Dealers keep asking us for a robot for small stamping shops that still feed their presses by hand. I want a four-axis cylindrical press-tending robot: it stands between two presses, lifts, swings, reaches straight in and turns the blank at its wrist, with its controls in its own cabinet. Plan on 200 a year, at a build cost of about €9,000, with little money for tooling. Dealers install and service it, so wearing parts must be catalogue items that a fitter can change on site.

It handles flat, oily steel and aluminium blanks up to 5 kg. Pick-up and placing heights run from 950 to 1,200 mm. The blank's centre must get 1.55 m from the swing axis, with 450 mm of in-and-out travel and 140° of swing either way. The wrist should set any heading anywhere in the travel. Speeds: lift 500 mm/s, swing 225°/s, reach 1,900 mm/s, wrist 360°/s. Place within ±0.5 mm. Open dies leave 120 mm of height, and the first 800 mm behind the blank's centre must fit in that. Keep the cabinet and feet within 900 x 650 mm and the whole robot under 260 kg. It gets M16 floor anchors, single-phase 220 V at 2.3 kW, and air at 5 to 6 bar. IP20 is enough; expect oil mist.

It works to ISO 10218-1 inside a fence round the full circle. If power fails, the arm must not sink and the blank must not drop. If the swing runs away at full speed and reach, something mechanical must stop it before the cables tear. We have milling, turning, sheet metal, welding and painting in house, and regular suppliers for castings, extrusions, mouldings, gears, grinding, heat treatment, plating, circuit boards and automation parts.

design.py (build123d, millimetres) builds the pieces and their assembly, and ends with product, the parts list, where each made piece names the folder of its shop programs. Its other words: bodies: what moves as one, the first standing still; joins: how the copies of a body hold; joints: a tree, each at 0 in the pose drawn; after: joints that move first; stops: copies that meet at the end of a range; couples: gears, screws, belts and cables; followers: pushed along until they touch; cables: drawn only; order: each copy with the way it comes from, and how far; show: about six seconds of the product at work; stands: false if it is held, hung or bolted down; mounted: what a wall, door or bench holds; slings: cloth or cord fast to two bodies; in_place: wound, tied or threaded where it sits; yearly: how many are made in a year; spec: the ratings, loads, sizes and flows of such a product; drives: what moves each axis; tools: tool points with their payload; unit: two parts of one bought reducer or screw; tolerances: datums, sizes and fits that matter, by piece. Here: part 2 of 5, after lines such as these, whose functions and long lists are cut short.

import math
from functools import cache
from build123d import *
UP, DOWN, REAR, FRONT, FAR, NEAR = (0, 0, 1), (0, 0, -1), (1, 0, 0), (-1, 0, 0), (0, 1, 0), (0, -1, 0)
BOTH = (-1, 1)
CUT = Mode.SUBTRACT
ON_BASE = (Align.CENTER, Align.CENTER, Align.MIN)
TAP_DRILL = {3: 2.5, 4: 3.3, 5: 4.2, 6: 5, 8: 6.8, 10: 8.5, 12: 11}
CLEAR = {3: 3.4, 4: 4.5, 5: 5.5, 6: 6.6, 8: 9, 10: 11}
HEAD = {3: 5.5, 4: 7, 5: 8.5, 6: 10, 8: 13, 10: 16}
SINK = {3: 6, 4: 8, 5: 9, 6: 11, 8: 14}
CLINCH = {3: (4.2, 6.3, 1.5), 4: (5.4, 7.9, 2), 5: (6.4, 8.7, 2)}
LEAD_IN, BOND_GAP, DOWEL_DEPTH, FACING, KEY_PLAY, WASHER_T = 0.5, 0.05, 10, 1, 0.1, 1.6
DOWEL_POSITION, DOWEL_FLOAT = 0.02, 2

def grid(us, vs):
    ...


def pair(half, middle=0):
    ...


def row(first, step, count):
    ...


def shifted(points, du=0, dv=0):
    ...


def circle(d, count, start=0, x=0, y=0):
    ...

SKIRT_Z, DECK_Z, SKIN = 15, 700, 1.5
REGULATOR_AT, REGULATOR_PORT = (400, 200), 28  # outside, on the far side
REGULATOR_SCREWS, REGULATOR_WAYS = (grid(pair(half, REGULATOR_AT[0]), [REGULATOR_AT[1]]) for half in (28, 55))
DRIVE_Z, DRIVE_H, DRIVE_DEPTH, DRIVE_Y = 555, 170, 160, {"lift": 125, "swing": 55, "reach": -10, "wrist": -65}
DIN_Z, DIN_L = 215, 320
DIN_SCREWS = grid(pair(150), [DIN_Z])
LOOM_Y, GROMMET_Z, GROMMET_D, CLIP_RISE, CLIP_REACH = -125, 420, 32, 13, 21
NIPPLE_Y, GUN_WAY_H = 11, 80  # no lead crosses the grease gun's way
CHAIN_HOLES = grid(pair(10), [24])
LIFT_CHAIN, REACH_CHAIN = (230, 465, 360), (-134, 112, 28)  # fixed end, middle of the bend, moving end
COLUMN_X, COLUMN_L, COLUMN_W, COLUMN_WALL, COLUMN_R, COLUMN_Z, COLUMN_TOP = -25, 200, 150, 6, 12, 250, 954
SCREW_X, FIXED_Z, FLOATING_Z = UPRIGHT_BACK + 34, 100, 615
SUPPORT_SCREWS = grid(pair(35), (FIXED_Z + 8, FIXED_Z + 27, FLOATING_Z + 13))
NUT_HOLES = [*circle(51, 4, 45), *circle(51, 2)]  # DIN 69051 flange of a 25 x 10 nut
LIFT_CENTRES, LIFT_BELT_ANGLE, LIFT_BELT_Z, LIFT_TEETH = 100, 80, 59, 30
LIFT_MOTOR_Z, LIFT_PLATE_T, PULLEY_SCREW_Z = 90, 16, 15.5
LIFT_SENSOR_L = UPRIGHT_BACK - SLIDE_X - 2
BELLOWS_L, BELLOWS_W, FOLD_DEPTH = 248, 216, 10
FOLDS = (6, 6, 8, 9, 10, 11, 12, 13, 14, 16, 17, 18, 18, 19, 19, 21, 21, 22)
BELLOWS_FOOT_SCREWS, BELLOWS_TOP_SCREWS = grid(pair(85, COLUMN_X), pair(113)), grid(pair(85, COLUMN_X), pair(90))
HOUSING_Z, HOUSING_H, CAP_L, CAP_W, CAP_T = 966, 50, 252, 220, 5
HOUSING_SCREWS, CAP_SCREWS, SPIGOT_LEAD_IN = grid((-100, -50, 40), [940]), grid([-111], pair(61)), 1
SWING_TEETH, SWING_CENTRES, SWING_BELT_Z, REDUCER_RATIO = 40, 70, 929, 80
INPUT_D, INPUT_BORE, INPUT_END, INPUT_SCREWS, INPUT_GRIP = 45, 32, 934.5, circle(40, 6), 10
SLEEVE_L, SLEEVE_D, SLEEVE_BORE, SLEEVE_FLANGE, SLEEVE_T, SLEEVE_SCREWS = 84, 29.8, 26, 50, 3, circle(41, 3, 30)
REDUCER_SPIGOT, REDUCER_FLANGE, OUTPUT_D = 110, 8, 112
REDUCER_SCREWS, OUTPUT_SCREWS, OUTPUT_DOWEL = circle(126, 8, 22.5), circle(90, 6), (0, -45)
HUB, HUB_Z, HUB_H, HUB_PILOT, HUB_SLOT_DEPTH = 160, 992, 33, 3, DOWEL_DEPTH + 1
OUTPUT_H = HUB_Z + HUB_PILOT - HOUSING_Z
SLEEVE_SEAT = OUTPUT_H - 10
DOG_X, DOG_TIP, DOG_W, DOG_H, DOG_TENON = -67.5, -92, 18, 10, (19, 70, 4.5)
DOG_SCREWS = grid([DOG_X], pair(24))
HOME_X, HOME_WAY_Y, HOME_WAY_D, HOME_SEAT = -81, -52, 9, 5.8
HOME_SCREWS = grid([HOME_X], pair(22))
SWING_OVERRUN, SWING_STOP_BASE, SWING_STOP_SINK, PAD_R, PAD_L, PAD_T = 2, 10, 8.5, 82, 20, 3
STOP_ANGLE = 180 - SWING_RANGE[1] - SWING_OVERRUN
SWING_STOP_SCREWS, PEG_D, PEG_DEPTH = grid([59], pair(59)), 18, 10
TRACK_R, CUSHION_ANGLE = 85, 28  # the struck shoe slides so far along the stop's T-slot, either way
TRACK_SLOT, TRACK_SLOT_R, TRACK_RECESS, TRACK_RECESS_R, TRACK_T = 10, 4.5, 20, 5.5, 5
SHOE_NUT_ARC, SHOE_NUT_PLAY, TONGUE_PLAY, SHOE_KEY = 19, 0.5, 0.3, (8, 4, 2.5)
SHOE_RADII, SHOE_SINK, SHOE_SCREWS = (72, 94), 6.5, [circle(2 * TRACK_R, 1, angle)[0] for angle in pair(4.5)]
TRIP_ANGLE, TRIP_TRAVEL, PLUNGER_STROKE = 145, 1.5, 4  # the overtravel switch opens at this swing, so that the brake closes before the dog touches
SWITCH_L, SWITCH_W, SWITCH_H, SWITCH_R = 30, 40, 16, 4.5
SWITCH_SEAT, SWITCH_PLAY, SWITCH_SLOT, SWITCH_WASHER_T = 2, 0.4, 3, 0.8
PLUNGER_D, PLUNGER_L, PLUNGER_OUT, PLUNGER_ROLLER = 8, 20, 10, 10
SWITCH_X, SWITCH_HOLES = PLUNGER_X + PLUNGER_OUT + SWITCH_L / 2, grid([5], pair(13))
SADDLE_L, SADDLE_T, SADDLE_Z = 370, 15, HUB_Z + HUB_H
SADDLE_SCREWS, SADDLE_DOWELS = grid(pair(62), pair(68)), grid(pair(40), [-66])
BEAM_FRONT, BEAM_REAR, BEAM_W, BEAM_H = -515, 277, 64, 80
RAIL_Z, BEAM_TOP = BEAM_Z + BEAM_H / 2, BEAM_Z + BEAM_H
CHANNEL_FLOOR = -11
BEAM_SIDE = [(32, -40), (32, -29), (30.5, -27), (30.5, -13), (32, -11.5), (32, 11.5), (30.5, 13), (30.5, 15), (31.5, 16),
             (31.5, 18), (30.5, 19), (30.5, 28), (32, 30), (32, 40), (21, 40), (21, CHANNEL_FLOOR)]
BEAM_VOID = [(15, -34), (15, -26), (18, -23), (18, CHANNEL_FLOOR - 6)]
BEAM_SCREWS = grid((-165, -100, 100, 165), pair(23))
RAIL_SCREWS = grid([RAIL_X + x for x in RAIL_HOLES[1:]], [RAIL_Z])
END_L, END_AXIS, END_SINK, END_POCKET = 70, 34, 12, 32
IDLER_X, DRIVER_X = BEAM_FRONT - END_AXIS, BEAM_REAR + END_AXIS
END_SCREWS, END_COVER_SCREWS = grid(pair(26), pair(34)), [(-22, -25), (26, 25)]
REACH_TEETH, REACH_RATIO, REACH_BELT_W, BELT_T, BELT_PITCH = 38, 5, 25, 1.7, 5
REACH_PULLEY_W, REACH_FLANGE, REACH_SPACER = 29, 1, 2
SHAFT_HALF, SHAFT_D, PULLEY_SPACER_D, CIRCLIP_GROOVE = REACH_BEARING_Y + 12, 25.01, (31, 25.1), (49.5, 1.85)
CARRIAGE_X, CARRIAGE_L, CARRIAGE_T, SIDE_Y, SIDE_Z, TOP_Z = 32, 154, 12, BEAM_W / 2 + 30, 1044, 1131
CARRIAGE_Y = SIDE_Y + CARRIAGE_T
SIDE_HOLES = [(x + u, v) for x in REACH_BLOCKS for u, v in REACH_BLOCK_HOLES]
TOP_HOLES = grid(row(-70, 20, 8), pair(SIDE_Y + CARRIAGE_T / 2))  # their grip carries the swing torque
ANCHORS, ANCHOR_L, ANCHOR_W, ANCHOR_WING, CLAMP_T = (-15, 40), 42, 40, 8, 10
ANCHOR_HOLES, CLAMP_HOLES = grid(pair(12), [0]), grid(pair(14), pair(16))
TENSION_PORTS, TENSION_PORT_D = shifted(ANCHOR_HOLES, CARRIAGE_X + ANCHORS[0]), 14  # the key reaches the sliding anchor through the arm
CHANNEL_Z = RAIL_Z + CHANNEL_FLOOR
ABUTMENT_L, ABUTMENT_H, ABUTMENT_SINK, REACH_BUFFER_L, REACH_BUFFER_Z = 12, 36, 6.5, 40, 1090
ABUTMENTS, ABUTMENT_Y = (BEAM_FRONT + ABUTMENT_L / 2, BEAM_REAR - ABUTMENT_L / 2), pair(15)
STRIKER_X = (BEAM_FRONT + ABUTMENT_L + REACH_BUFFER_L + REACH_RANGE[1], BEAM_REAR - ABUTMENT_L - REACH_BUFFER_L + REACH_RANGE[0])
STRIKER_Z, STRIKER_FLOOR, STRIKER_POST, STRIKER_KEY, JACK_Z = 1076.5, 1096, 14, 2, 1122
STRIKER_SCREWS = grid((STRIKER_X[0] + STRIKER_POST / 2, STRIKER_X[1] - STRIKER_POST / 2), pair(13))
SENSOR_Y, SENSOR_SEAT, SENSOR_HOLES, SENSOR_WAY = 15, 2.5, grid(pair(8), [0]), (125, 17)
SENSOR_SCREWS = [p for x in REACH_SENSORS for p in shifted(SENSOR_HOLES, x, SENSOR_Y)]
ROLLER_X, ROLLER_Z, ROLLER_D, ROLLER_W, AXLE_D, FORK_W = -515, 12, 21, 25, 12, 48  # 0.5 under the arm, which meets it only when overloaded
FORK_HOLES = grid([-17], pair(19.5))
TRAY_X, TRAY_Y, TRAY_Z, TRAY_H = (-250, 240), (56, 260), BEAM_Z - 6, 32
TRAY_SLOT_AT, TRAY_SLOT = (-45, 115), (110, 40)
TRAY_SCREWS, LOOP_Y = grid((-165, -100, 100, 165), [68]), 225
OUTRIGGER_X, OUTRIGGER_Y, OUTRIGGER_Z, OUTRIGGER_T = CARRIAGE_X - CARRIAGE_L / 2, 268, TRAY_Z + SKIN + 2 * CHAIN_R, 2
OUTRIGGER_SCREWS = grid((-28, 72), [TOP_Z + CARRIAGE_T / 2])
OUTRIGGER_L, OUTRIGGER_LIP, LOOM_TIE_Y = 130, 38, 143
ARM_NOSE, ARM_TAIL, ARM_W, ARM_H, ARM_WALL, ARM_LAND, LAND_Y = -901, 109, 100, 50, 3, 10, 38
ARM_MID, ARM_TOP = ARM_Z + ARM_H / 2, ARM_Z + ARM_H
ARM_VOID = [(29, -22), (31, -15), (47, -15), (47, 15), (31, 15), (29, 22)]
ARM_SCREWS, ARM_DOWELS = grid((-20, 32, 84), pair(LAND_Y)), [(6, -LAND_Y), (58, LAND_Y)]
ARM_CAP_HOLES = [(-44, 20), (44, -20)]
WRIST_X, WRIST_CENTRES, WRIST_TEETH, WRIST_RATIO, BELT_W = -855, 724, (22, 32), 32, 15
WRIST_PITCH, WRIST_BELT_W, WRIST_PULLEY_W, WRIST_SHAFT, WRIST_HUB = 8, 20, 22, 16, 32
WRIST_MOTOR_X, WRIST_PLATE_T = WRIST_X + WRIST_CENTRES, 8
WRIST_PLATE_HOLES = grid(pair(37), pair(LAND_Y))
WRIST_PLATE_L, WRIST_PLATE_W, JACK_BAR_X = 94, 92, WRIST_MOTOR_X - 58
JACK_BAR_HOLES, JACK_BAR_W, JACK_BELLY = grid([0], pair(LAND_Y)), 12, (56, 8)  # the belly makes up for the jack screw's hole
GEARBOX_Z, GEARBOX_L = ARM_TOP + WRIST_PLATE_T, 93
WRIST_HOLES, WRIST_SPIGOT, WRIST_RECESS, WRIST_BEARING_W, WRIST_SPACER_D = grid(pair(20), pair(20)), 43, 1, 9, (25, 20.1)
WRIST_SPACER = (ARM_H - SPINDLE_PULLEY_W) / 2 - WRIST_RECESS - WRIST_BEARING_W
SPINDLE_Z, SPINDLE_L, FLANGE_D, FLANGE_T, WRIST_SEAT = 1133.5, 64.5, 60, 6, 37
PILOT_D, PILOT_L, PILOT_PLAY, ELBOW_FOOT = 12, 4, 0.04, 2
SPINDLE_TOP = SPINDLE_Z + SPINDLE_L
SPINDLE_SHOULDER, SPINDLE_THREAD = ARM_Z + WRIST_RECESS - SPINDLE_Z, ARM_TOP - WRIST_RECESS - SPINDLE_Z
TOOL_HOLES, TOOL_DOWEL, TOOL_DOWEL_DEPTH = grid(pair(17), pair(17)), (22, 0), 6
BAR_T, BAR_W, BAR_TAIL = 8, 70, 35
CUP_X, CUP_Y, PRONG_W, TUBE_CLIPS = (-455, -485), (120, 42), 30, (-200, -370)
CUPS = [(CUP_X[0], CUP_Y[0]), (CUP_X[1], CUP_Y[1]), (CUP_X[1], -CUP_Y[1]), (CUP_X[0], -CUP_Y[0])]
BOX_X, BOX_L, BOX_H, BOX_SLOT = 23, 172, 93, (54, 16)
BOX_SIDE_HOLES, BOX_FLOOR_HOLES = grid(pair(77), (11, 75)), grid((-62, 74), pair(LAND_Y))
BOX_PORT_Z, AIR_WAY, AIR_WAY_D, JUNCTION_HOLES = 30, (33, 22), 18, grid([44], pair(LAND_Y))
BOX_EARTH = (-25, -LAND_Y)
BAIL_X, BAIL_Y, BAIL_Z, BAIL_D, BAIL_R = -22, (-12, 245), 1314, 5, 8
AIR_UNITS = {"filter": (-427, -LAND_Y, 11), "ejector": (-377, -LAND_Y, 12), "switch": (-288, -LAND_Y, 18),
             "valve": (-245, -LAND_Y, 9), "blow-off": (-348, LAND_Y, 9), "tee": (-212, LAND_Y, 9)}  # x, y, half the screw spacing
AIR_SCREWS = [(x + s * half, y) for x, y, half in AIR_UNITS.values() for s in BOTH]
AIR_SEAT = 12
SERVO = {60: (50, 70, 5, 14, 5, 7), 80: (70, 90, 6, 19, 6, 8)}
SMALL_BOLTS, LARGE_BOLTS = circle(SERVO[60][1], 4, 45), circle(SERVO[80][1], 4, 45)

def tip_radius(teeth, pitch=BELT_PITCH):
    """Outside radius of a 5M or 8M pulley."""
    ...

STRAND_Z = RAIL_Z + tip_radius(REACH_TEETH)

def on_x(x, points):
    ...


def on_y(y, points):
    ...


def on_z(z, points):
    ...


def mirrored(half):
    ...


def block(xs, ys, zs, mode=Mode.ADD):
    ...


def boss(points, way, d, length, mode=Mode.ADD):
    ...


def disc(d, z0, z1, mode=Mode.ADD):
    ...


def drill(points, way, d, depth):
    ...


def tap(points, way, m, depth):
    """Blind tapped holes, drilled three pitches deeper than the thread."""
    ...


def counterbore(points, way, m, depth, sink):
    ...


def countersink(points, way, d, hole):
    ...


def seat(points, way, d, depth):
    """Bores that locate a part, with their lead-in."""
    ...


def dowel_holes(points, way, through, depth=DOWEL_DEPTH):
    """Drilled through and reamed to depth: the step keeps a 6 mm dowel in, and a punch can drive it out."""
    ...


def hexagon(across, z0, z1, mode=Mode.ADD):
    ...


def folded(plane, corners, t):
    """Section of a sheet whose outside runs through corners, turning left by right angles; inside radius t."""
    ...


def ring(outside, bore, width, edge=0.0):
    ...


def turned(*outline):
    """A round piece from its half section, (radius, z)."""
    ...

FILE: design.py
def make_column_plate():
    with BuildPart() as part:
        with BuildSketch():
            with Locations((COLUMN_X, 0)):
                RectangleRounded(CAP_L, CAP_W, 3)
            Circle(70.5, mode=CUT)
        extrude(amount=CAP_T)
        drill(on_z(0, CAP_SCREWS + BELLOWS_TOP_SCREWS), UP, CLEAR[4], CAP_T)
        countersink(on_z(CAP_T, CAP_SCREWS + BELLOWS_TOP_SCREWS), DOWN, 9, CLEAR[4])
        drill(on_z(0, HOME_SCREWS), UP, 4, CAP_T)
        drill([(HOME_X, HOME_WAY_Y, 0)], UP, HOME_WAY_D, CAP_T)  # way for the sensor lead
        drill(on_z(0, SWING_STOP_SCREWS), UP, PEG_D + 0.6, CAP_T)
    return part.part


def beside_dog(side, radius, gap):
    """The place that lies gap beyond the dog's flank, as the dog meets its pad."""
    return Rot(Z=side * STOP_ANGLE) * Pos(radius, -side * (DOG_W / 2 + gap))


def track_band(width, arc, corner, z):
    """A strip along the stop's track, arc degrees long, with round corners."""
    band = Face.revolve(Edge.make_line(*[(r, 0, z) for r in pair(width / 2, TRACK_R)]), arc, Axis.Z).rotate(Axis.Z, -arc / 2)
    return band.fillet_2d(corner, band.vertices())


def make_swing_stop():
    arc = SHOE_NUT_ARC + 2 * CUSHION_ANGLE
    with BuildPart() as part:
        with BuildSketch() as base:
            Polygon((46, -72), (84, -72), (99, -54), (99, 54), (84, 72), (46, 72), align=None)
            Circle(71, mode=CUT)
        extrude(amount=SWING_STOP_BASE)
        with BuildSketch(Plane.XY.offset(SWING_STOP_BASE)):
            add(base.sketch)
            Circle(3 - DOG_TIP, mode=CUT)
            Rectangle(200, 76, mode=CUT)
        extrude(amount=DOG_H)
        extrude(track_band(TRACK_SLOT, arc, TRACK_SLOT_R, 0), SWING_STOP_BASE, dir=UP, mode=CUT)  # its ends are the last, solid stop
        extrude(track_band(TRACK_RECESS, arc + 1, TRACK_RECESS_R, 0), SWING_STOP_BASE - TRACK_T, dir=UP, mode=CUT)
        boss(on_z(0, SWING_STOP_SCREWS), DOWN, PEG_D - KEY_PLAY, CAP_T + PEG_DEPTH - 0.5)  # take the blow into the housing
        counterbore(on_z(SWING_STOP_BASE, SWING_STOP_SCREWS), DOWN, 8, 30, SWING_STOP_SINK)
    return part.part


def make_friction_shoe():
    """Carries both pads. It stands fast against the drive, and slides under a blow."""
    flanks = [tuple(beside_dog(s, PAD_R + end * PAD_L, PAD_T).position)[:2] for s, end in ((-1, -1), (-1, 1), (1, 1), (1, -1))]
    length, width, depth = SHOE_KEY
    with BuildPart() as part:
        with BuildSketch():
            Polygon(*flanks, align=None)
            Circle(SHOE_RADII[1], mode=Mode.INTERSECT)
            Circle(SHOE_RADII[0], mode=CUT)
        extrude(amount=DOG_H)
        block(pair(length / 2, TRACK_R), pair(width / 2), (-depth, 0))  # takes the nut along
        counterbore(on_z(DOG_H, SHOE_SCREWS), DOWN, 6, DOG_H, SHOE_SINK)
    return part.part


def make_shoe_nut():
    """The curved T-nut that grips the track from below."""
    _, width, depth = SHOE_KEY
    flange_t = SWING_STOP_BASE - TRACK_T - SHOE_NUT_PLAY
    with BuildPart() as part:
        extrude(track_band(TRACK_RECESS - 2 * SHOE_NUT_PLAY, SHOE_NUT_ARC, TRACK_RECESS_R - 1, -TRACK_T), flange_t, dir=DOWN)
        extrude(track_band(TRACK_SLOT - TONGUE_PLAY, SHOE_NUT_ARC, TRACK_SLOT_R, -TRACK_T), TRACK_T - TONGUE_PLAY, dir=UP)
        block(pair(TRACK_SLOT, TRACK_R), pair((width + KEY_PLAY) / 2), (-depth - TONGUE_PLAY, 0), CUT)
        drill(on_z(0, SHOE_SCREWS), DOWN, 6, SWING_STOP_BASE)
    return part.part


def make_hub_block():
    with BuildPart() as part:
        with BuildSketch() as outline:
            Rectangle(HUB, HUB)
            chamfer(outline.vertices(), 4)
        extrude(amount=HUB_H)
        seat([(0, 0, 0)], UP, OUTPUT_D, HUB_PILOT)
        drill([(0, 0, 0)], UP, 60, HUB_H)
        block(pair(13), (0, HUB), (7, HUB_H), CUT)  # way for the loom
        counterbore(on_z(HUB_H, OUTPUT_SCREWS), DOWN, 8, HUB_H, 12)
        with BuildSketch(Plane.XY.offset(HUB_PILOT)):
            with Locations(OUTPUT_DOWEL):
                SlotCenterToCenter(DOWEL_FLOAT, 6, rotation=90)  # the pilot centres, the dowel only clocks
        extrude(amount=HUB_SLOT_DEPTH, mode=CUT)
        dowel_holes(on_z(HUB_H, SADDLE_DOWELS), DOWN, HUB_H)
        tap(on_z(HUB_H, SADDLE_SCREWS), DOWN, 8, 16)
        with BuildSketch():
            with Locations((DOG_X, 0)):
                RectangleRounded(*DOG_TENON)
        extrude(amount=DOG_H, mode=CUT)
        counterbore(on_z(HUB_H, DOG_SCREWS), DOWN, 8, HUB_H, 12)
    return part.part


def make_swing_dog():
    length, width, corner = DOG_TENON
    with BuildPart() as part:
        with BuildSketch():
            RectangleRounded(length - KEY_PLAY, width - KEY_PLAY, corner)  # let into the hub
        extrude(amount=DOG_H)
        block((DOG_TIP - DOG_X, (length - KEY_PLAY) / 2), pair(DOG_W / 2), (-DOG_H, 0))
        drill(on_z(0, shifted(DOG_SCREWS, -DOG_X)), UP, 8, DOG_H)
    return part.part


def make_saddle():
    with BuildPart() as part:
        with BuildSketch():
            RectangleRounded(SADDLE_L, HUB, 2)
        extrude(amount=SADDLE_T)
        block(pair(SADDLE_L), (TRAY_Y[0] - 1, HUB), (TRAY_Z - SADDLE_Z, SADDLE_T), CUT)
        counterbore(on_z(SADDLE_T, SADDLE_SCREWS), DOWN, 8, SADDLE_T, 8.5)
        counterbore(on_z(0, BEAM_SCREWS), UP, 6, SADDLE_T, 6.5)
        drill(on_z(0, SADDLE_DOWELS), UP, 6, SADDLE_T)
        drill(on_z(0, TRAY_SCREWS), UP, 5, SADDLE_T)
        drill(on_z(0, [SENSOR_WAY]), UP, 9, SADDLE_T)
    return part.part


# Reach

def make_beam():
    with BuildPart() as part:
        with BuildSketch(Plane.YZ.offset(BEAM_FRONT)):
            Polygon(*mirrored(BEAM_SIDE), align=None)
            Polygon(*mirrored(BEAM_VOID), align=None, mode=CUT)
        extrude(amount=BEAM_REAR - BEAM_FRONT)
        drill(on_y(-BEAM_W / 2, shifted(RAIL_SCREWS, 0, -RAIL_Z)), FAR, 5, BEAM_W)  # HGR20 rail seats
        tap(on_z(-BEAM_H / 2, BEAM_SCREWS), UP, 6, 13)
        tap(on_x(BEAM_FRONT, END_SCREWS), REAR, 5, 14)
        tap(on_x(BEAM_REAR, END_SCREWS), FRONT, 5, 14)
        drill(on_z(CHANNEL_FLOOR, grid(ABUTMENTS, ABUTMENT_Y)), DOWN, 4, 8)
        drill(on_z(CHANNEL_FLOOR, SENSOR_SCREWS), DOWN, 3, 8)
        drill([(*SENSOR_WAY, CHANNEL_FLOOR)], DOWN, 5.5, BEAM_H)  # way for the sensor lead
    return part.part


def end_block(way, clips):
    """Pulley housing about its shaft; way is the x direction of its closed end, clips the sides that take a circlip."""
    beam_x, end_x = -way * END_AXIS, way * (END_L - END_AXIS)
    with BuildPart() as part:
        with BuildSketch(Plane.YZ.offset(beam_x)):
            Rectangle(BEAM_W, BEAM_H)
            SlotOverall(60, 4, rotation=90, mode=CUT)  # shows how the belt tracks
        extrude(amount=way * END_L)
        with BuildSketch(Plane.YZ.offset(beam_x)):
            RectangleRounded(END_POCKET, BEAM_H - 6, 8.5)
        extrude(amount=way * (END_L - 3), mode=CUT)
        seat([(0, BEAM_W / 2, 0)], NEAR, 47, BEAM_W)  # 6005 bearings
        countersink([(0, -BEAM_W / 2, 0)], FAR, 47 + 2 * LEAD_IN, 47)
        for s in clips:
            drill([(0, s * SHAFT_HALF, 0)], (0, s, 0), *CIRCLIP_GROOVE)  # DIN 472 groove
        counterbore(on_x(end_x, END_SCREWS), (-way, 0, 0), 5, END_L, END_SINK)
    return part.part


def make_front_block():
    with BuildPart() as part:
        add(end_block(-1, BOTH))
        tap(on_z(BEAM_H / 2, shifted(FORK_HOLES, ROLLER_X - IDLER_X)), DOWN, 4, 10)
    return part.part


def make_rear_block():
    with BuildPart() as part:
        add(end_block(1, [-1]))
        seat([(0, BEAM_W / 2, 0)], NEAR, SERVO[60][0], BEAM_W / 2 - SHAFT_HALF)  # 60 mm gearbox face
        tap(on_y(BEAM_W / 2, SMALL_BOLTS), NEAR, 5, 10)
        tap(on_y(-BEAM_W / 2, END_COVER_SCREWS), FAR, 3, 6)
    return part.part


def make_end_cover():
    end_x, side_y = END_L - END_AXIS + 2 * SKIN, -BEAM_W / 2 - SKIN
    with BuildPart() as part:
        extrude(folded(Plane.XY, [(-29, side_y), (end_x, side_y), (end_x, BEAM_W / 2)], SKIN), 34, both=True)
        block((end_x - SKIN, end_x), (side_y + 3 * SKIN, BEAM_W / 2), pair(BEAM_H / 2))
        drill(on_y(side_y, END_COVER_SCREWS), FAR, CLEAR[3], SKIN)
    return part.part


def make_pulley_shaft():
    with BuildPart() as part:
        with Locations((0, 0, -SHAFT_HALF)):
            add(ring(SHAFT_D, 14, 2 * SHAFT_HALF, LEAD_IN))  # k5 in the bearings
        block((-9.3, 0), pair(2.5), pair(SHAFT_HALF), CUT)  # DIN 6885 keyways
        with BuildSketch(Plane.YZ.offset(8.5)):
            SlotOverall(22, 8, rotation=90)
        extrude(amount=5, mode=CUT)
    return part.part


def make_pulley_spacer():
    return ring(*PULLEY_SPACER_D, REACH_SPACER)


def make_side_plate():
    with BuildPart() as part:
        with BuildSketch(Plane.XZ):
            with Locations((0, SIDE_Z - RAIL_Z)):
                Rectangle(CARRIAGE_L, TOP_Z - SIDE_Z, align=(Align.CENTER, Align.MIN))
        extrude(amount=CARRIAGE_T)
        counterbore(on_y(-CARRIAGE_T, SIDE_HOLES), FAR, 6, CARRIAGE_T, 6)  # two HGW20 blocks
        tap([(x, -CARRIAGE_T / 2, TOP_Z - RAIL_Z) for x, y in TOP_HOLES if y > 0], DOWN, 5, 11)
    return part.part


def make_top_plate():
    (front, rear), recess = (x - CARRIAGE_X for x in STRIKER_X), (60, FORK_W + 6, 6.5)
    with BuildPart() as part:
        with BuildSketch():
            Rectangle(CARRIAGE_L, 2 * CARRIAGE_Y)
        extrude(amount=CARRIAGE_T)
        counterbore(on_z(CARRIAGE_T, TOP_HOLES), DOWN, 5, CARRIAGE_T, 5.5)
        with BuildSketch():
            with Locations((front, 0)):
                RectangleRounded(*recess, align=(Align.MAX, Align.CENTER))  # passes the roller fork while the buffer gives
        extrude(amount=CARRIAGE_T, mode=CUT)
        with BuildSketch():
            for x, side in ((front + STRIKER_POST + KEY_PLAY / 2, Align.MAX), (rear - STRIKER_POST - KEY_PLAY / 2, Align.MIN)):
                with Locations((x, 0)):
                    RectangleRounded(*recess, align=(side, Align.CENTER))  # the land between them keys the striker
        extrude(amount=STRIKER_KEY, mode=CUT)
        counterbore(on_z(CARRIAGE_T, shifted(STRIKER_SCREWS, -CARRIAGE_X)), DOWN, 5, CARRIAGE_T, 5.5)
        counterbore(on_z(CARRIAGE_T, shifted(ANCHOR_HOLES, ANCHORS[1])), DOWN, 6, CARRIAGE_T, 6.5)
        for width, depth in ((CLEAR[6], CARRIAGE_T), (SINK[6], 6.5)):
            with BuildSketch(Plane.XY.offset(CARRIAGE_T)):
                with Locations(*shifted(ANCHOR_HOLES, ANCHORS[0])):
                    SlotCenterToCenter(8, width)  # belt tension
            extrude(amount=-depth, mode=CUT)
        drill(on_z(0, shifted(ARM_SCREWS, -CARRIAGE_X)), UP, 6, CARRIAGE_T)
        dowel_holes(on_z(CARRIAGE_T, shifted(ARM_DOWELS, -CARRIAGE_X)), DOWN, CARRIAGE_T)
        tap(on_y(CARRIAGE_Y, shifted(OUTRIGGER_SCREWS, -CARRIAGE_X, -TOP_Z)), NEAR, 5, 10)
    return part.part


def make_belt_anchor():
    height = TOP_Z - STRAND_Z
    groove = REACH_BELT_W / 2 + 0.2
    with BuildPart() as part:
        with BuildSketch(Plane.YZ):
            Polygon(*mirrored([(groove, BELT_T), (groove, 0), (ANCHOR_W / 2, 0), (ANCHOR_W / 2, ANCHOR_WING), (11, ANCHOR_WING), (11, height)]), align=None)
        extrude(amount=ANCHOR_L / 2, both=True)
        drill(on_z(0, CLAMP_HOLES), UP, CLEAR[4], ANCHOR_WING)
        drill(on_z(0, ANCHOR_HOLES), UP, 6, height)
    return part.part


def make_striker():
    """A cradle round the belt anchors: its ends meet the buffers, and its front post holds the belt's jack screw."""
    (front, rear), top = STRIKER_X, TOP_Z + STRIKER_KEY - STRIKER_Z
    with BuildPart() as part:
        block(STRIKER_X, pair(ANCHOR_W / 2), (0, top))
        with BuildSketch(Plane.XZ):
            with Locations((front + STRIKER_POST, STRIKER_FLOOR - STRIKER_Z)):
                RectangleRounded(rear - front - 2 * STRIKER_POST, top, 8.5, align=Align.MIN)
        extrude(amount=ANCHOR_W, both=True, mode=CUT)
        with BuildSketch(Plane.YZ.offset(front)):
            with Locations((0, STRAND_Z - STRIKER_Z)):
                SlotOverall(REACH_BELT_W + 4, 8)
        extrude(amount=rear - front, mode=CUT)
        tap(on_z(top, STRIKER_SCREWS), DOWN, 5, 13)
        drill([(front, 0, JACK_Z - STRIKER_Z)], REAR, 6, STRIKER_POST)
    return part.part


def make_buffer_abutment():  # bears on the end block
    with BuildPart() as part:
        Box(ABUTMENT_L, 41, ABUTMENT_H, align=ON_BASE)
        drill([(-ABUTMENT_L / 2, 0, REACH_BUFFER_Z - CHANNEL_Z)], REAR, 8, ABUTMENT_L)
        counterbore(on_z(ABUTMENT_H, grid([0], ABUTMENT_Y)), DOWN, 4, ABUTMENT_H, ABUTMENT_SINK)
    return part.part


def make_roller_fork():
    with BuildPart() as part:
        with BuildSketch(Plane.XZ):
            Polygon((-22, 0), (18, 0), (25, 17), (25, 21), (-8, 21), (-12, 16), (-12, 4), (-22, 4), align=None)
        extrude(amount=FORK_W / 2, both=True)
        with BuildSketch():
            RectangleRounded(ROLLER_D + 7, ROLLER_W + 0.6, 3.5)
        extrude(amount=21, mode=CUT)
        seat([(0, -FORK_W / 2, ROLLER_Z)], FAR, AXLE_D, FORK_W)
        drill(on_z(0, FORK_HOLES), UP, CLEAR[4], 4)
    return part.part


def make_steady_roller():
    return ring(ROLLER_D, AXLE_D + 0.2, ROLLER_W, LEAD_IN)


def make_roller_axle():
    with BuildPart() as part:
        Cylinder((AXLE_D - BOND_GAP) / 2, FORK_W, align=ON_BASE)
        chamfer(part.edges().filter_by(GeomType.CIRCLE), LEAD_IN)
    return part.part


def make_loom_tray():
    with BuildPart() as part:
        extrude(folded(Plane.YZ.offset(TRAY_X[0]), [(TRAY_Y[0], 0), (TRAY_Y[1], 0), (TRAY_Y[1], TRAY_H)], SKIN), TRAY_X[1] - TRAY_X[0], dir=REAR)
        with BuildSketch():
            with Locations(TRAY_SLOT_AT):
                SlotOverall(*TRAY_SLOT)
        extrude(amount=SKIN, mode=CUT)
        drill(on_z(0, TRAY_SCREWS), UP, CLEAR[5], SKIN)
        drill([(REACH_CHAIN[0] - x, LOOP_Y - y, 0) for x, y in CHAIN_HOLES], UP, CLINCH[5][0], SKIN)
        drill([(x, y, 0) for x, y in SADDLE_SCREWS if y > 0], UP, 15, SKIN)
    return part.part


def make_loom_outrigger():
    t, reach, lip = OUTRIGGER_T, OUTRIGGER_Y - CARRIAGE_Y, -OUTRIGGER_LIP
    with BuildPart() as part:
        extrude(folded(Plane.XZ.offset(-3 * t), [(OUTRIGGER_L, 0), (0, 0), (0, lip)], t), reach - 3 * t, dir=FAR)
        extrude(folded(Plane.YZ.offset(3 * t), [(20, 0), (0, 0), (0, lip)], t), OUTRIGGER_L - 3 * t, dir=REAR)  # mounting flange
        with BuildSketch(Plane.YZ):
            Polygon((reach, lip), (reach, -6), (reach - 56, lip), align=None)
        extrude(amount=t, mode=CUT)
        drill(on_y(0, shifted(OUTRIGGER_SCREWS, -OUTRIGGER_X, -OUTRIGGER_Z)), FAR, CLEAR[5], t)
        drill(on_z(0, shifted([(BAIL_X, BAIL_Y[1]), *shifted(CHAIN_HOLES, REACH_CHAIN[2], LOOP_Y)], -OUTRIGGER_X, -CARRIAGE_Y)), DOWN, CLEAR[5], t)
    return part.part


# Arm and wrist

ARM_SIDE = [(ARM_W / 2 - 1, -ARM_H / 2), (ARM_W / 2, 1 - ARM_H / 2), (ARM_W / 2, ARM_H / 2 - 1), (ARM_W / 2 - 1, ARM_H / 2)]

def make_arm():
    top = ARM_H / 2
    with BuildPart() as part:
        with BuildSketch(Plane.YZ.offset(ARM_NOSE)):
            Polygon(*mirrored(ARM_SIDE), align=None)
            Polygon(*mirrored(ARM_VOID), align=None, mode=CUT)
        extrude(amount=ARM_TAIL - ARM_NOSE)
        drill([(WRIST_X, 0, top)], DOWN, WRIST_SPIGOT, ARM_H)
        drill(on_z(top, shifted(WRIST_HOLES, WRIST_X)), DOWN, CLEAR[5], ARM_H)
        drill([(WRIST_MOTOR_X, 0, top)], DOWN, 64, ARM_LAND)
        drill(on_z(top, shifted(JACK_BAR_HOLES, JACK_BAR_X)), DOWN, 5, ARM_LAND)
        drill(on_z(top, shifted(WRIST_PLATE_HOLES, WRIST_MOTOR_X) + shifted([BOX_EARTH], BOX_X)), DOWN, 5, ARM_LAND)
        drill(on_z(top, shifted(BOX_FLOOR_HOLES, BOX_X)), DOWN, 4, ARM_LAND)
        drill(on_z(top, shifted(JUNCTION_HOLES, BOX_X)), DOWN, 4, ARM_LAND)
        drill(on_z(top, [*AIR_SCREWS, (WRIST_X, LAND_Y)]), DOWN, 3, ARM_LAND)
        drill(on_z(top, ARM_SCREWS), DOWN, SINK[6], ARM_LAND)  # access for the driver
        drill(on_z(top, TENSION_PORTS), DOWN, TENSION_PORT_D, ARM_H)
        drill(on_z(-top, ARM_SCREWS), UP, CLEAR[6], ARM_LAND)
        drill(on_z(-top, ARM_DOWELS), UP, 6, ARM_LAND)
        tap(on_x(ARM_NOSE, ARM_CAP_HOLES), REAR, 4, 10)
        tap(on_x(ARM_TAIL, ARM_CAP_HOLES), FRONT, 4, 10)
    return part.part


def make_arm_cap():
    with BuildPart() as part:
        with BuildSketch(Plane.YZ):
            RectangleRounded(ARM_W, ARM_H, 2)
        extrude(amount=SKIN)
        drill(on_x(0, ARM_CAP_HOLES), REAR, CLEAR[4], SKIN)
    return part.part


def make_wrist_housing():
    height = WRIST_RECESS + WRIST_BEARING_W + 2
    with BuildPart() as part:
        with BuildSketch(Plane.XY.offset(ARM_WALL)):
            RectangleRounded(54, 54, 4)
        extrude(amount=height - ARM_WALL)
        disc(WRIST_SPIGOT - 0.04, 0, ARM_WALL)
        seat([(0, 0, 0)], UP, WRIST_SEAT, WRIST_RECESS + WRIST_BEARING_W)  # H7: the 7904 bearing slides in
        disc(32, 0, height, CUT)
        drill(on_z(ARM_WALL, WRIST_HOLES), UP, 5, height)
    return part.part


def make_wrist_spindle():
    neck, thread, end, r, pilot = SPINDLE_SHOULDER, SPINDLE_THREAD, SPINDLE_L, FLANGE_D / 2, (PILOT_D - PILOT_PLAY) / 2
    with BuildPart() as part:
        add(turned((0, -PILOT_L), (pilot - LEAD_IN, -PILOT_L), (pilot, LEAD_IN - PILOT_L), (pilot, 0), (r - LEAD_IN, 0), (r, LEAD_IN), (r, FLANGE_T),
                   (12.5, FLANGE_T), (12.5, neck), (10, neck), (10, thread - 0.5),  # h5 in both bearings
                   (9.2, thread - 0.5), (9.2, thread + 1.5), (10, thread + 1.5), (10, end - 0.7), (9.3, end), (0, end)))
        disc(TAP_DRILL[8], 1.5, end, CUT)  # vacuum passage
        disc(8, end - 9, end, CUT)
        drill([(0, 0, FLANGE_T / 2)], FRONT, TAP_DRILL[3], r)
        drill([(-FLANGE_D / 2, 0, FLANGE_T / 2)], REAR, 3, 6)
        drill(on_z(0, [*TOOL_HOLES, TOOL_DOWEL]), UP, 6, FLANGE_T)
        with BuildSketch(Plane.YZ.offset(6.5)):
            with Locations((0, ARM_MID - SPINDLE_Z)):
                SlotOverall(WRIST_PULLEY_W - 2, 6, rotation=90)  # DIN 6885 keyway
        extrude(amount=4, mode=CUT)
    return part.part


def make_wrist_spacer():  # ground to suit, for a light preload with the locknut tight on the solid stack
    return ring(*WRIST_SPACER_D, WRIST_SPACER)


def make_wrist_motor_plate():
    with BuildPart() as part:
        with BuildSketch():
            RectangleRounded(WRIST_PLATE_L, WRIST_PLATE_W, 3)
            with Locations(*WRIST_PLATE_HOLES):
                SlotCenterToCenter(6, CLEAR[5], mode=CUT)  # belt tension
        extrude(amount=WRIST_PLATE_T)
        seat([(0, 0, WRIST_PLATE_T)], DOWN, SERVO[60][0], WRIST_PLATE_T)  # 60 mm gearbox face
        drill(on_z(0, SMALL_BOLTS), UP, CLEAR[5], WRIST_PLATE_T)
        countersink(on_z(0, SMALL_BOLTS), UP, 11.2, CLEAR[5])
    return part.part


def make_jack_bar():  # its screw pushes the wrist motor plate back to tension the belt
    with BuildPart() as part:
        with BuildSketch() as outline:
            RectangleRounded(JACK_BAR_W, WRIST_PLATE_W, 2)
            with Locations((-JACK_BAR_W / 2, 0)):
                Trapezoid(*JACK_BELLY, 25, rotation=90, align=(Align.CENTER, Align.MIN))
            fillet(outline.vertices().filter_by(lambda v: abs(v.Y) < LAND_Y), 10)
        extrude(amount=WRIST_PLATE_T)
        drill(on_z(0, JACK_BAR_HOLES), UP, CLEAR[5], WRIST_PLATE_T)
        drill([(JACK_BAR_W / 2, 0, WRIST_PLATE_T / 2)], FRONT, 5, JACK_BAR_W + JACK_BELLY[1])
    return part.part


def make_tool_bar():
    with BuildPart() as part:
        with BuildSketch():
            with Locations((BAR_TAIL, 0)):
                Rectangle(BAR_TAIL - CUP_X[1], BAR_W, align=(Align.MAX, Align.CENTER))
            for a, b in zip(CUPS, CUPS[1:]):
                SlotCenterPoint((Vector(a) + Vector(b)) / 2, b, PRONG_W)
        extrude(amount=BAR_T)
        drill([(0, 0, 0)], UP, PILOT_D, BAR_T)
        drill(on_z(0, TOOL_HOLES), UP, CLEAR[6], BAR_T)
        dowel_holes(on_z(BAR_T, [TOOL_DOWEL]), DOWN, BAR_T, TOOL_DOWEL_DEPTH)
        drill(on_z(0, CUPS), UP, 8, BAR_T)
    return part.part


def make_box_base():
    x, y = BOX_L / 2, ARM_W / 2 - SKIN
    with BuildPart() as part:
        extrude(folded(Plane.XZ, [(-x, BOX_H - 1.8), (-x, 0), (x, 0), (x, BOX_H - 1.8)], SKIN), y - 2 * SKIN, both=True)
        for s in BOTH:
            tabs = [(s * (x - 16), -s * y), (s * x, -s * y), (s * x, s * y), (s * (x - 16), s * y)]
            extrude(folded(Plane.XY.offset(5), tabs, SKIN), BOX_H - 9, dir=UP)
        with BuildSketch(Plane.YZ.offset(-x)):
            with Locations((0, BOX_H)):
                SlotOverall(*BOX_SLOT, rotation=90)  # way for the motor leads
        extrude(amount=SKIN, mode=CUT)
        drill(on_x(-x, grid(pair(6), [56])), REAR, 4.5, SKIN)
        drill([(-x, *AIR_WAY)], REAR, AIR_WAY_D, SKIN)  # way for air and valve leads
        drill(on_y(-y, BOX_SIDE_HOLES), FAR, CLINCH[3][0], 2 * y)
        drill(on_z(0, shifted(TENSION_PORTS, -BOX_X)), UP, TENSION_PORT_D, SKIN)
        drill(on_z(0, BOX_FLOOR_HOLES + JUNCTION_HOLES), UP, CLEAR[4], SKIN)
        drill([(*BOX_EARTH, 0)], UP, CLEAR[5], SKIN)
    return part.part


def make_box_cover():
    y = ARM_W / 2
    with BuildPart() as part:
        extrude(folded(Plane.YZ, [(y, BOX_H), (-y, BOX_H), (-y, 0)], SKIN), BOX_L / 2, both=True)
        drill(on_y(-y, BOX_SIDE_HOLES), FAR, CLEAR[3], SKIN)
        drill([(BAIL_X - BOX_X, BAIL_Y[0], BOX_H)], DOWN, CLEAR[5], SKIN)
    return part.part


def make_box_side():
    with BuildPart() as part:
        with BuildSketch(Plane.XZ):
            RectangleRounded(BOX_L, BOX_H - SKIN - 0.3, 1, align=(Align.CENTER, Align.MIN))
        extrude(amount=SKIN)
        drill(on_y(0, BOX_SIDE_HOLES), NEAR, CLEAR[3], SKIN)
        drill([(0, 0, BOX_PORT_Z)], NEAR, GROMMET_D, SKIN)
    return part.part


BAIL_PATH = [(BAIL_Y[1], OUTRIGGER_Z - 9 - BAIL_Z), (BAIL_Y[1], 0), (BAIL_Y[0], 0), (BAIL_Y[0], ARM_TOP + BOX_H - 8 - BAIL_Z)]


def make_cable_bail():
    with BuildPart() as part:
        with BuildLine(Plane.YZ):
            FilletPolyline(*BAIL_PATH, radius=BAIL_R)
        with BuildSketch(Plane((0, *BAIL_PATH[0]))):
            Circle(BAIL_D / 2)
        sweep()
    return part.part


# Bought drive parts

def keyed_shaft(d, key, z0, z1):
    """A shaft end with its DIN 6885 key toward +x."""
    disc(d, z0, z1)
    block((0, d / 2 + key / 2 - 0.5), pair(key / 2), (z0 + 2, z1 - 6))


@cache
def make_servo(frame, length):
    pilot, bolts, m, shaft, _, flange = SERVO[frame]
    half, corners = frame / 2, circle(bolts, 4, 45)
    with BuildPart() as part:
        for z0, z1, size in ((0, 14, frame), (14, length - 30, frame - 1), (length - 30, length, frame - 3)):
            with BuildSketch(Plane.XY.offset(z0)):
                RectangleRounded(size, size, 4)
            extrude(amount=z1 - z0)
        chamfer(part.edges().group_by(Axis.Z)[-1], 2)
        with BuildSketch(Plane.XY.offset(flange)):
            with Locations(*circle(bolts + 14, 4, 45)):
                RectangleRounded(HEAD[m] + 11, HEAD[m] + 11, HEAD[m] / 2)
        extrude(amount=length, mode=CUT)
        disc(pilot, -3, 0)
        disc(shaft + 0.1, -3, 14, CUT)
        disc(frame / 2 + 0.1, 13.9, frame + 10.1, CUT)
        drill(on_z(0, corners), UP, CLEAR[m], flange)
        block((half - 2, half + 9), (7, 19), (length - 28, length - 14))  # keyed power plug
        block((half - 2, half + 24), (-9, 3), (length - 14, length - 4))  # keyed encoder plug
    return part.part


@cache
def make_rotor(frame):
    shaft, key = SERVO[frame][3:5]
    with BuildPart() as part:
        disc(frame / 2, 14, frame + 10)
        disc(shaft, 0, 14)
        keyed_shaft(shaft, key, -35 if frame == 80 else -30, 0)
    return part.part


def make_gearbox(flange_hole, adapter_turn):
    with BuildPart() as part:
        with BuildSketch():
            RectangleRounded(60, 60, 4)
        extrude(amount=8)
        disc(SERVO[60][0], -3, 0)
        disc(59, 8, 11)
        disc(54, 11, 58)
        disc(59, 58, 69)
        with BuildSketch(Plane.XY.offset(69)):
            RectangleRounded(60, 60, 4, rotation=adapter_turn)
        extrude(amount=GEARBOX_L - 69)
        disc(17.1, -3, 20, CUT)
        disc(30.1, 20, GEARBOX_L, CUT)
        disc(38.1, 49.9, 58.1, CUT)
        seat([(0, 0, GEARBOX_L)], DOWN, SERVO[60][0], 4)
        drill(on_z(0, SMALL_BOLTS), UP, flange_hole, 8)
        drill(on_z(GEARBOX_L, circle(SERVO[60][1], 4, 45 + adapter_turn)), DOWN, 5, 12)
        drill([(0, 0, 79)], NEAR, 9, 45)  # reaches the clamp screw
    return part.part


def make_gearbox_input():
    with BuildPart() as part:
        disc(30, 40.2, GEARBOX_L - 5)
        disc(38, 50, 58)  # its bearing
        disc(14, GEARBOX_L - 31, GEARBOX_L, CUT)
        block((0, 9.3), pair(2.5), (GEARBOX_L - 31, GEARBOX_L), CUT)
    return part.part


def make_gearbox_output(shaft, length):
    with BuildPart() as part:
        disc(30, 20.1, 40)
        disc(17, -3, 20.1)
        keyed_shaft(shaft, 5, -length, -3)
    return part.part


def make_reducer_case():
    with BuildPart() as part:
        disc(140, 0, REDUCER_FLANGE)
        disc(REDUCER_SPIGOT, -24, 0)
        disc(90.1, -24, REDUCER_FLANGE, CUT)
        drill(on_z(0, REDUCER_SCREWS), UP, CLEAR[6], REDUCER_FLANGE)
    return part.part


def make_reducer_output():
    with BuildPart() as part:
        disc(OUTPUT_D, REDUCER_FLANGE + 0.1, OUTPUT_H)
        disc(90, -24, OUTPUT_H)
        disc(30, -24, OUTPUT_H, CUT)
        disc(INPUT_D + 0.1, -24, -4, CUT)
        disc(56.1, -16.1, -7.9, CUT)
        disc(60, SLEEVE_SEAT, OUTPUT_H, CUT)
        drill(on_z(SLEEVE_SEAT, SLEEVE_SCREWS), DOWN, 3, 7)
        drill(on_z(OUTPUT_H, OUTPUT_SCREWS), DOWN, 8, 15)
        drill(on_z(OUTPUT_H, [OUTPUT_DOWEL]), DOWN, 6, 10)
    return part.part


def make_reducer_input():
    end = INPUT_END - HOUSING_Z
    with BuildPart() as part:
        disc(INPUT_D, end, -4.1)
        disc(56, -16, -8)  # wave generator
        disc(INPUT_BORE, end, 0, CUT)
        drill(on_z(end, INPUT_SCREWS), UP, 3, 8)
    return part.part


def make_reducer_pulley():
    end = INPUT_END - SWING_BELT_Z
    with BuildPart() as part:
        add(make_pulley(SWING_TEETH, INPUT_BORE, flange=0))
        disc(INPUT_D, end, BELT_W, CUT)
        drill(on_z(end, INPUT_SCREWS), DOWN, CLEAR[3], INPUT_GRIP)
        drill(on_z(end - INPUT_GRIP, INPUT_SCREWS), DOWN, SINK[3], BELT_W)
    return part.part


def make_pulley(teeth, bore, key=0, width=BELT_W + 2, hub=0, flange=1.5, pitch=BELT_PITCH):
    r = tip_radius(teeth, pitch)
    with BuildPart() as part:
        with BuildSketch():
            Circle(r)
            with PolarLocations(r - 0.1 * pitch, teeth, 90 + 180 / teeth):
                Circle(0.3 * pitch, mode=CUT)
        extrude(amount=width / 2, both=True)
        for z in (-width / 2 - flange, width / 2) if flange else ():
            disc(2 * (r + flange + 1), z, z + flange)
        if hub:
            disc(hub, width / 2, width / 2 + 12.5)
            drill([(0, 0, PULLEY_SCREW_Z)], FRONT, 5, hub)
        disc(bore, -width, 2 * width, CUT)
        if key:
            block((0, bore / 2 + min(key / 2 - 0.2, 3.3)), pair(key / 2), (-width, 2 * width), CUT)
    return part.part


def make_belt(teeth, other_teeth, centres, width, pitch=BELT_PITCH):
    """A toothed belt by its backing; the second pulley lies along +x."""
    a, b = tip_radius(teeth, pitch), tip_radius(other_teeth, pitch)
    lean = math.asin((a - b) / centres)
    out = Vector(math.sin(lean), math.cos(lean))
    with BuildPart() as part:
        for grow, mode in ((BELT_T * pitch / BELT_PITCH, Mode.ADD), (0, CUT)):
            p, q = out * (a + grow), out * (b + grow) + Vector(centres, 0)
            with BuildSketch():
                with BuildLine():
                    Line(p, q)
                    ThreePointArc(q, (centres + b + grow, 0), (q.X, -q.Y))
                    Line((q.X, -q.Y), (p.X, -p.Y))
                    ThreePointArc((p.X, -p.Y), (-a - grow, 0), p)
                make_face()
            extrude(amount=width / 2, both=True, mode=mode)
    return part.part


def rail_section(w, h, play=0.0):
    x, top = w / 2 + play, h + play
    return mirrored([(x, 0), (x, h - 12), (x - 2.5, h - 9.5), (x - 2.5, h - 7), (x, h - 4.5), (x, top - 1.5), (x - 1.5, top)])


def make_rail(w, h, length, holes, m, seat_z):
    with BuildPart() as part:
        with BuildSketch(Plane.YZ):
            Polygon(*rail_section(w, h), align=None)
        extrude(amount=length)
        counterbore(on_z(h, grid(holes, [0])), DOWN, m, h, h - seat_z)
    return part.part


def make_rail_block(rail, height, under, body, top, holes, depth):
    """rail: width and height; body: length and width over the seals; top: length and width of the steel face."""
    with BuildPart() as part:
        block(pair(body[0] / 2), pair(body[1] / 2), (under, height - 1))
        block(pair(top[0] / 2), pair(top[1] / 2), (height - 10, height))
        boss([(-body[0] / 2, 0, height - 6)], FRONT, 8, 9)  # angled grease nipple
        boss([(-body[0] / 2 - 5, 0, height - 6)], (-1, -1, 0), 5, 12)
        with BuildSketch(Plane.YZ):
            Polygon(*rail_section(*rail, 0.03), align=None)
        extrude(amount=body[0], both=True, mode=CUT)
        drill(on_z(height, holes), DOWN, 6, depth)
    return part.part


def make_ball_screw():
    shoulder = LIFT_BELT_Z + 23
    with BuildPart() as part:
        disc(25, FIXED_Z + 40, FLOATING_Z)
        disc(20, shoulder, FLOATING_Z + 24)
        disc(17, LIFT_BELT_Z - 12, shoulder)
        with Locations((5.5, 0, LIFT_BELT_Z + 4)):
            add(make_key(22, 5, 5), mode=CUT)
    return part.part


def make_ball_nut():
    with BuildPart() as part:
        with BuildSketch():
            Circle(31)
            Rectangle(62, 48, mode=Mode.INTERSECT)
        extrude(amount=-12)
        disc(39.98, 0, 73)
        boss([(27, NIPPLE_Y, -6)], REAR, 6, 13)  # grease nipple
        disc(25.06, -12, 73, CUT)
        drill(on_z(0, NUT_HOLES), DOWN, CLEAR[6], 12)
    return part.part


def make_screw_support(z, thickness):
    holes = [(y, v - z) for y, v in SUPPORT_SCREWS if z < v < z + thickness]
    with BuildPart() as part:
        block((-34, 14), pair(44), (0, thickness))
        block((14, 26), pair(26), (0, thickness))
        disc(30.1, 0, thickness, CUT)
        disc(36.1, 7.9, 18.1, CUT)
        drill(on_x(14, holes), FRONT, CLEAR[8], 48)
    return part.part


def make_support_ring(z0, z1):
    return turned((10, z0), (15, z0), (15, 8), (18, 8), (18, 18), (15, 18), (15, z1), (10, z1))


def make_wrist_bearing_inner():
    half = WRIST_BEARING_W / 2
    return turned((10, 0), (14, 0), (14, half), (13, half), (13, WRIST_BEARING_W), (10, WRIST_BEARING_W))


def make_wrist_bearing_outer():
    with BuildPart() as part:
        add(ring(WRIST_SEAT, 26.5, WRIST_BEARING_W, 0.3))
        disc(30, 0, WRIST_BEARING_W / 2, CUT)
    return part.part


def make_locknut(height, face):
    with BuildPart() as part:
        add(turned((10, 0), (face / 2, 0), (16, 1.5), (16, height), (10, height)))
        with PolarLocations(16, 4, 45):
            Box(4, 4, height, align=ON_BASE, mode=CUT)
    return part.part


def make_key(length, width, height):
    with BuildPart() as part:
        with BuildSketch(Plane.YZ):
            SlotOverall(length, width, rotation=90)
        extrude(amount=height)
    return part.part


def make_circlip():
    with BuildPart() as part:
        add(ring(49.4, 42, 1.75))
        block(pair(4), (0, 30), (0, 2), CUT)
    return part.part


def make_belt_clamp():
    with BuildPart() as part:
        block(pair(ANCHOR_L / 2), pair(ANCHOR_W / 2), (-CLAMP_T, 0))
        drill(on_y(-13, grid(row(-17.5, BELT_PITCH, 8), [-0.5])), FAR, 3, 26)
        drill(on_z(0, CLAMP_HOLES), DOWN, 4, CLAMP_T)
    return part.part


def make_bellows():
    def fold(z, inset):
        return Wire.make_rect(BELLOWS_L - 2 * inset, BELLOWS_W - 2 * inset, Plane.XY.offset(z))

    levels = [(0, 0)]
    for pitch in FOLDS:
        levels += [(levels[-1][0] + pitch / 2, FOLD_DEPTH), (levels[-1][0] + pitch, 0)]
    with BuildPart() as part:
        add(Solid.make_loft([fold(z, inset) for z, inset in levels], ruled=True))
        add(Solid.make_loft([fold(z, inset + 2) for z, inset in levels], ruled=True), mode=CUT)
    return part.part


def make_bellows_frame(width, t, holes, d):
    with BuildPart() as part:
        with BuildSketch(Plane((COLUMN_X, 0, 0))):
            Rectangle(BELLOWS_L + 2, width)
            Rectangle(COLUMN_L + 30, COLUMN_W + 16, mode=CUT)
        extrude(amount=t)
        block((COLUMN_X, BELLOWS_L), pair(width), (0, t), CUT)  # one of two halves, so that it comes off round the column
        drill(on_z(0, holes), UP, d, t)
    return part.part


def make_buffer(d, height, m):
    r = d / 2
    return turned((0, -m - 2), (m / 2, -m - 2), (m / 2, 0), (r, 0), (r, height - 2), (r - 2, height), (0, height))


# Bought sensors, pneumatics and switchgear

def screwed_unit(length, width, height, holes, m, seat_z):
    with BuildPart() as part:
        with BuildSketch():
            RectangleRounded(length, width, 2)
        extrude(amount=height)
        chamfer(part.edges().group_by(Axis.Z)[-1], 0.8)
        counterbore(on_z(height, holes), DOWN, m, height, height - seat_z)
    return part.part


def air_unit(name, length, width, height):
    return screwed_unit(length, width, height, grid(pair(AIR_UNITS[name][2]), [0]), 3, AIR_SEAT)


def make_vacuum_filter():
    with BuildPart() as part:
        add(air_unit("filter", 32, 14, 16))
        boss([(0, 0, 15)], UP, 13, 6)
        boss([(-16, 0, 8)], FRONT, 11, 5)
        boss([(16, 0, 8)], REAR, 11, 4)
    return part.part


def make_ejector():
    with BuildPart() as part:
        add(air_unit("ejector", 60, 18, 23))
        seat([(21, -9, 11)], FAR, 11, 6)  # exhaust
        drill([(30, 0, 11)], FRONT, 8, 3)
    return part.part


def make_air_nipple():
    with BuildPart() as part:
        disc(8, -3, 0)
        hexagon(13, 0, 8)
        disc(11, 8, 14)
        disc(4, -3, 14, CUT)
    return part.part


def make_vacuum_switch():
    with BuildPart() as part:
        add(air_unit("switch", 50, 24, 28))
        block((-25, -24), pair(9), (14, 24), CUT)  # display
        for y in pair(12):
            block((-3, -1), pair(1, y), (0, 28), CUT)  # seam of the case
        boss(on_x(-25, grid((-6, 0, 6), [8])), FRONT, 4, 1)
    return part.part


def make_valve(height):
    with BuildPart() as part:
        add(air_unit("valve", 30, 18, height - 6))
        block(pair(5), pair(7), (height - 7, height))  # coil plug
    return part.part


def make_suction_cup(*ports):
    with BuildPart() as part:
        add(turned((0, 8), (0, -19), (14, -19), (39, -29), (40, -27.5), (22, -16), (20, -12), (6.5, -10), (6.5, 0), (4, 0), (4, 8)))
        hexagon(14, -8, 0)
        boss(on_z(-18, circle(11, 6) + circle(22, 12)), DOWN, 4, 3)  # tread
        disc(4, -19, -2, CUT)
        for way in ports:
            drill([(0, 0, -4)], way, 2.5, 9)
    return part.part


def make_rotary_elbow():
    """The standing half, with the stay that keeps it from turning."""
    foot = ARM_TOP - SPINDLE_TOP
    with BuildPart() as part:
        disc(14, 0.5, 5)
        block(pair(4), (0, 30), (1, 1 + ELBOW_FOOT))
        block(pair(4), (30, 30 + ELBOW_FOOT), (foot, 1 + ELBOW_FOOT))
        block(pair(4), (30, LAND_Y + 4), (foot, foot + ELBOW_FOOT))
        disc(8.04, 0, 5, CUT)
        disc(10.5, 1.5, 4, CUT)
        drill([(0, 0, 2.75)], REAR, 2.4, 7)
        drill([(0, LAND_Y, foot)], UP, CLEAR[3], ELBOW_FOOT)
    return part.part


def make_rotary_elbow_stem():
    with BuildPart() as part:
        add(turned((2, -6), (4, -6), (4, 0), (5, 0), (5, 0.45), (4, 0.45), (4, 5.05), (5, 5.05), (5, 5.6), (0, 5.6), (0, 4.2), (2, 4.2)))
        drill([(-5, 0, 2.75)], REAR, 2.4, 10)
    return part.part


def make_tube_clip():
    with BuildPart() as part:
        Box(12, 12, 1, align=ON_BASE)
        Box(6, 7, 4.5, align=ON_BASE)
        drill([(-3, 0, FLANGE_T / 2 + 0.1)], REAR, 4, 6)
    return part.part


def make_hose_barb():
    return turned((0.9, -4), (1.5, -4), (1.5, 0), (2.6, 0), (2.6, 9), (0.9, 9))


def make_swing_buffer():
    with BuildPart() as part:
        Box(PAD_L, PAD_T, DOG_H, align=ON_BASE)
    return part.part


def make_overtravel_switch():
    with BuildPart() as part:
        with BuildSketch():
            RectangleRounded(SWITCH_L, SWITCH_W, SWITCH_R)
            with Locations(*SWITCH_HOLES):
                SlotCenterToCenter(SWITCH_SLOT, CLEAR[4], mode=CUT)  # set the angle at which it opens
        extrude(amount=SWITCH_H / 2, both=True)
        drill([(-SWITCH_L / 2, 0, 0)], REAR, PLUNGER_D + 0.06, PLUNGER_L - PLUNGER_OUT + PLUNGER_STROKE)
    return part.part


def make_overtravel_plunger():
    with BuildPart() as part:
        disc(PLUNGER_ROLLER, -2, 2)
        boss([(-2, 0, 0)], REAR, PLUNGER_D, PLUNGER_L + 2)
    return part.part


def make_proximity_sensor():
    with BuildPart() as part:
        disc(12, -LIFT_SENSOR_L, 14)
        hexagon(17, 0, 4)
    return part.part


def panel_unit(width, height, depth, holes):
    """A case on a back plate that is screwed down."""
    with BuildPart() as part:
        Box(width, height, depth, align=ON_BASE)
        chamfer(part.edges().group_by(Axis.Z)[-1], 2)
        Box(max(width, 2 * holes[1][0] + 10), max(height, 2 * holes[1][1] + 10), 3, align=ON_BASE)
        drill(on_z(0, holes), UP, CLEAR[4], 3)
    return part.part


def make_servo_drive(width):
    with BuildPart() as part:
        add(panel_unit(width, DRIVE_H - 24, DRIVE_DEPTH - 10, grid([0], pair(80))))
        for z in row(12, 9, 12):
            block(pair(6, width / 2), pair(DRIVE_H), (z, z + 5), CUT)  # heat sink
        for ys in ((-65, -20), (-10, 25), (35, 65)):
            block(pair(14), ys, (DRIVE_DEPTH - 10, DRIVE_DEPTH))  # keyed plugs: mains, bus, resistor
    return part.part


def make_air_regulator():
    with BuildPart() as part:
        add(panel_unit(40, 36, 48, shifted(REGULATOR_SCREWS, -REGULATOR_AT[0], -REGULATOR_AT[1])))
        boss([(0, 18, REGULATOR_PORT)], FAR, 28, 32)  # knob
        boss([(0, -18, REGULATOR_PORT)], NEAR, 32, 42)  # bowl
        boss([(0, -60, REGULATOR_PORT)], NEAR, 10, 12)  # drain
        disc(26, 48, 58)  # gauge
    return part.part


def make_din_rail():
    with BuildPart() as part:
        with BuildSketch(Plane.YZ):
            Polygon(*mirrored([(13.5, 0), (13.5, 6.5), (17.5, 6.5), (17.5, 7.5), (12.5, 7.5), (12.5, 1)]), align=None)  # EN 60715, 35 x 7.5
        extrude(amount=DIN_L / 2, both=True)
        drill(on_z(0, shifted(DIN_SCREWS, 0, -DIN_Z)), UP, CLEAR[4], 1)
    return part.part


DIN_SIZES = {"terminals": (48, 56, 48), "breaker": (36, 84, 76), "first contactor": (45, 78, 92), "second contactor": (45, 78, 92),
             "relay": (45, 100, 112), "supply": (56, 100, 108)}
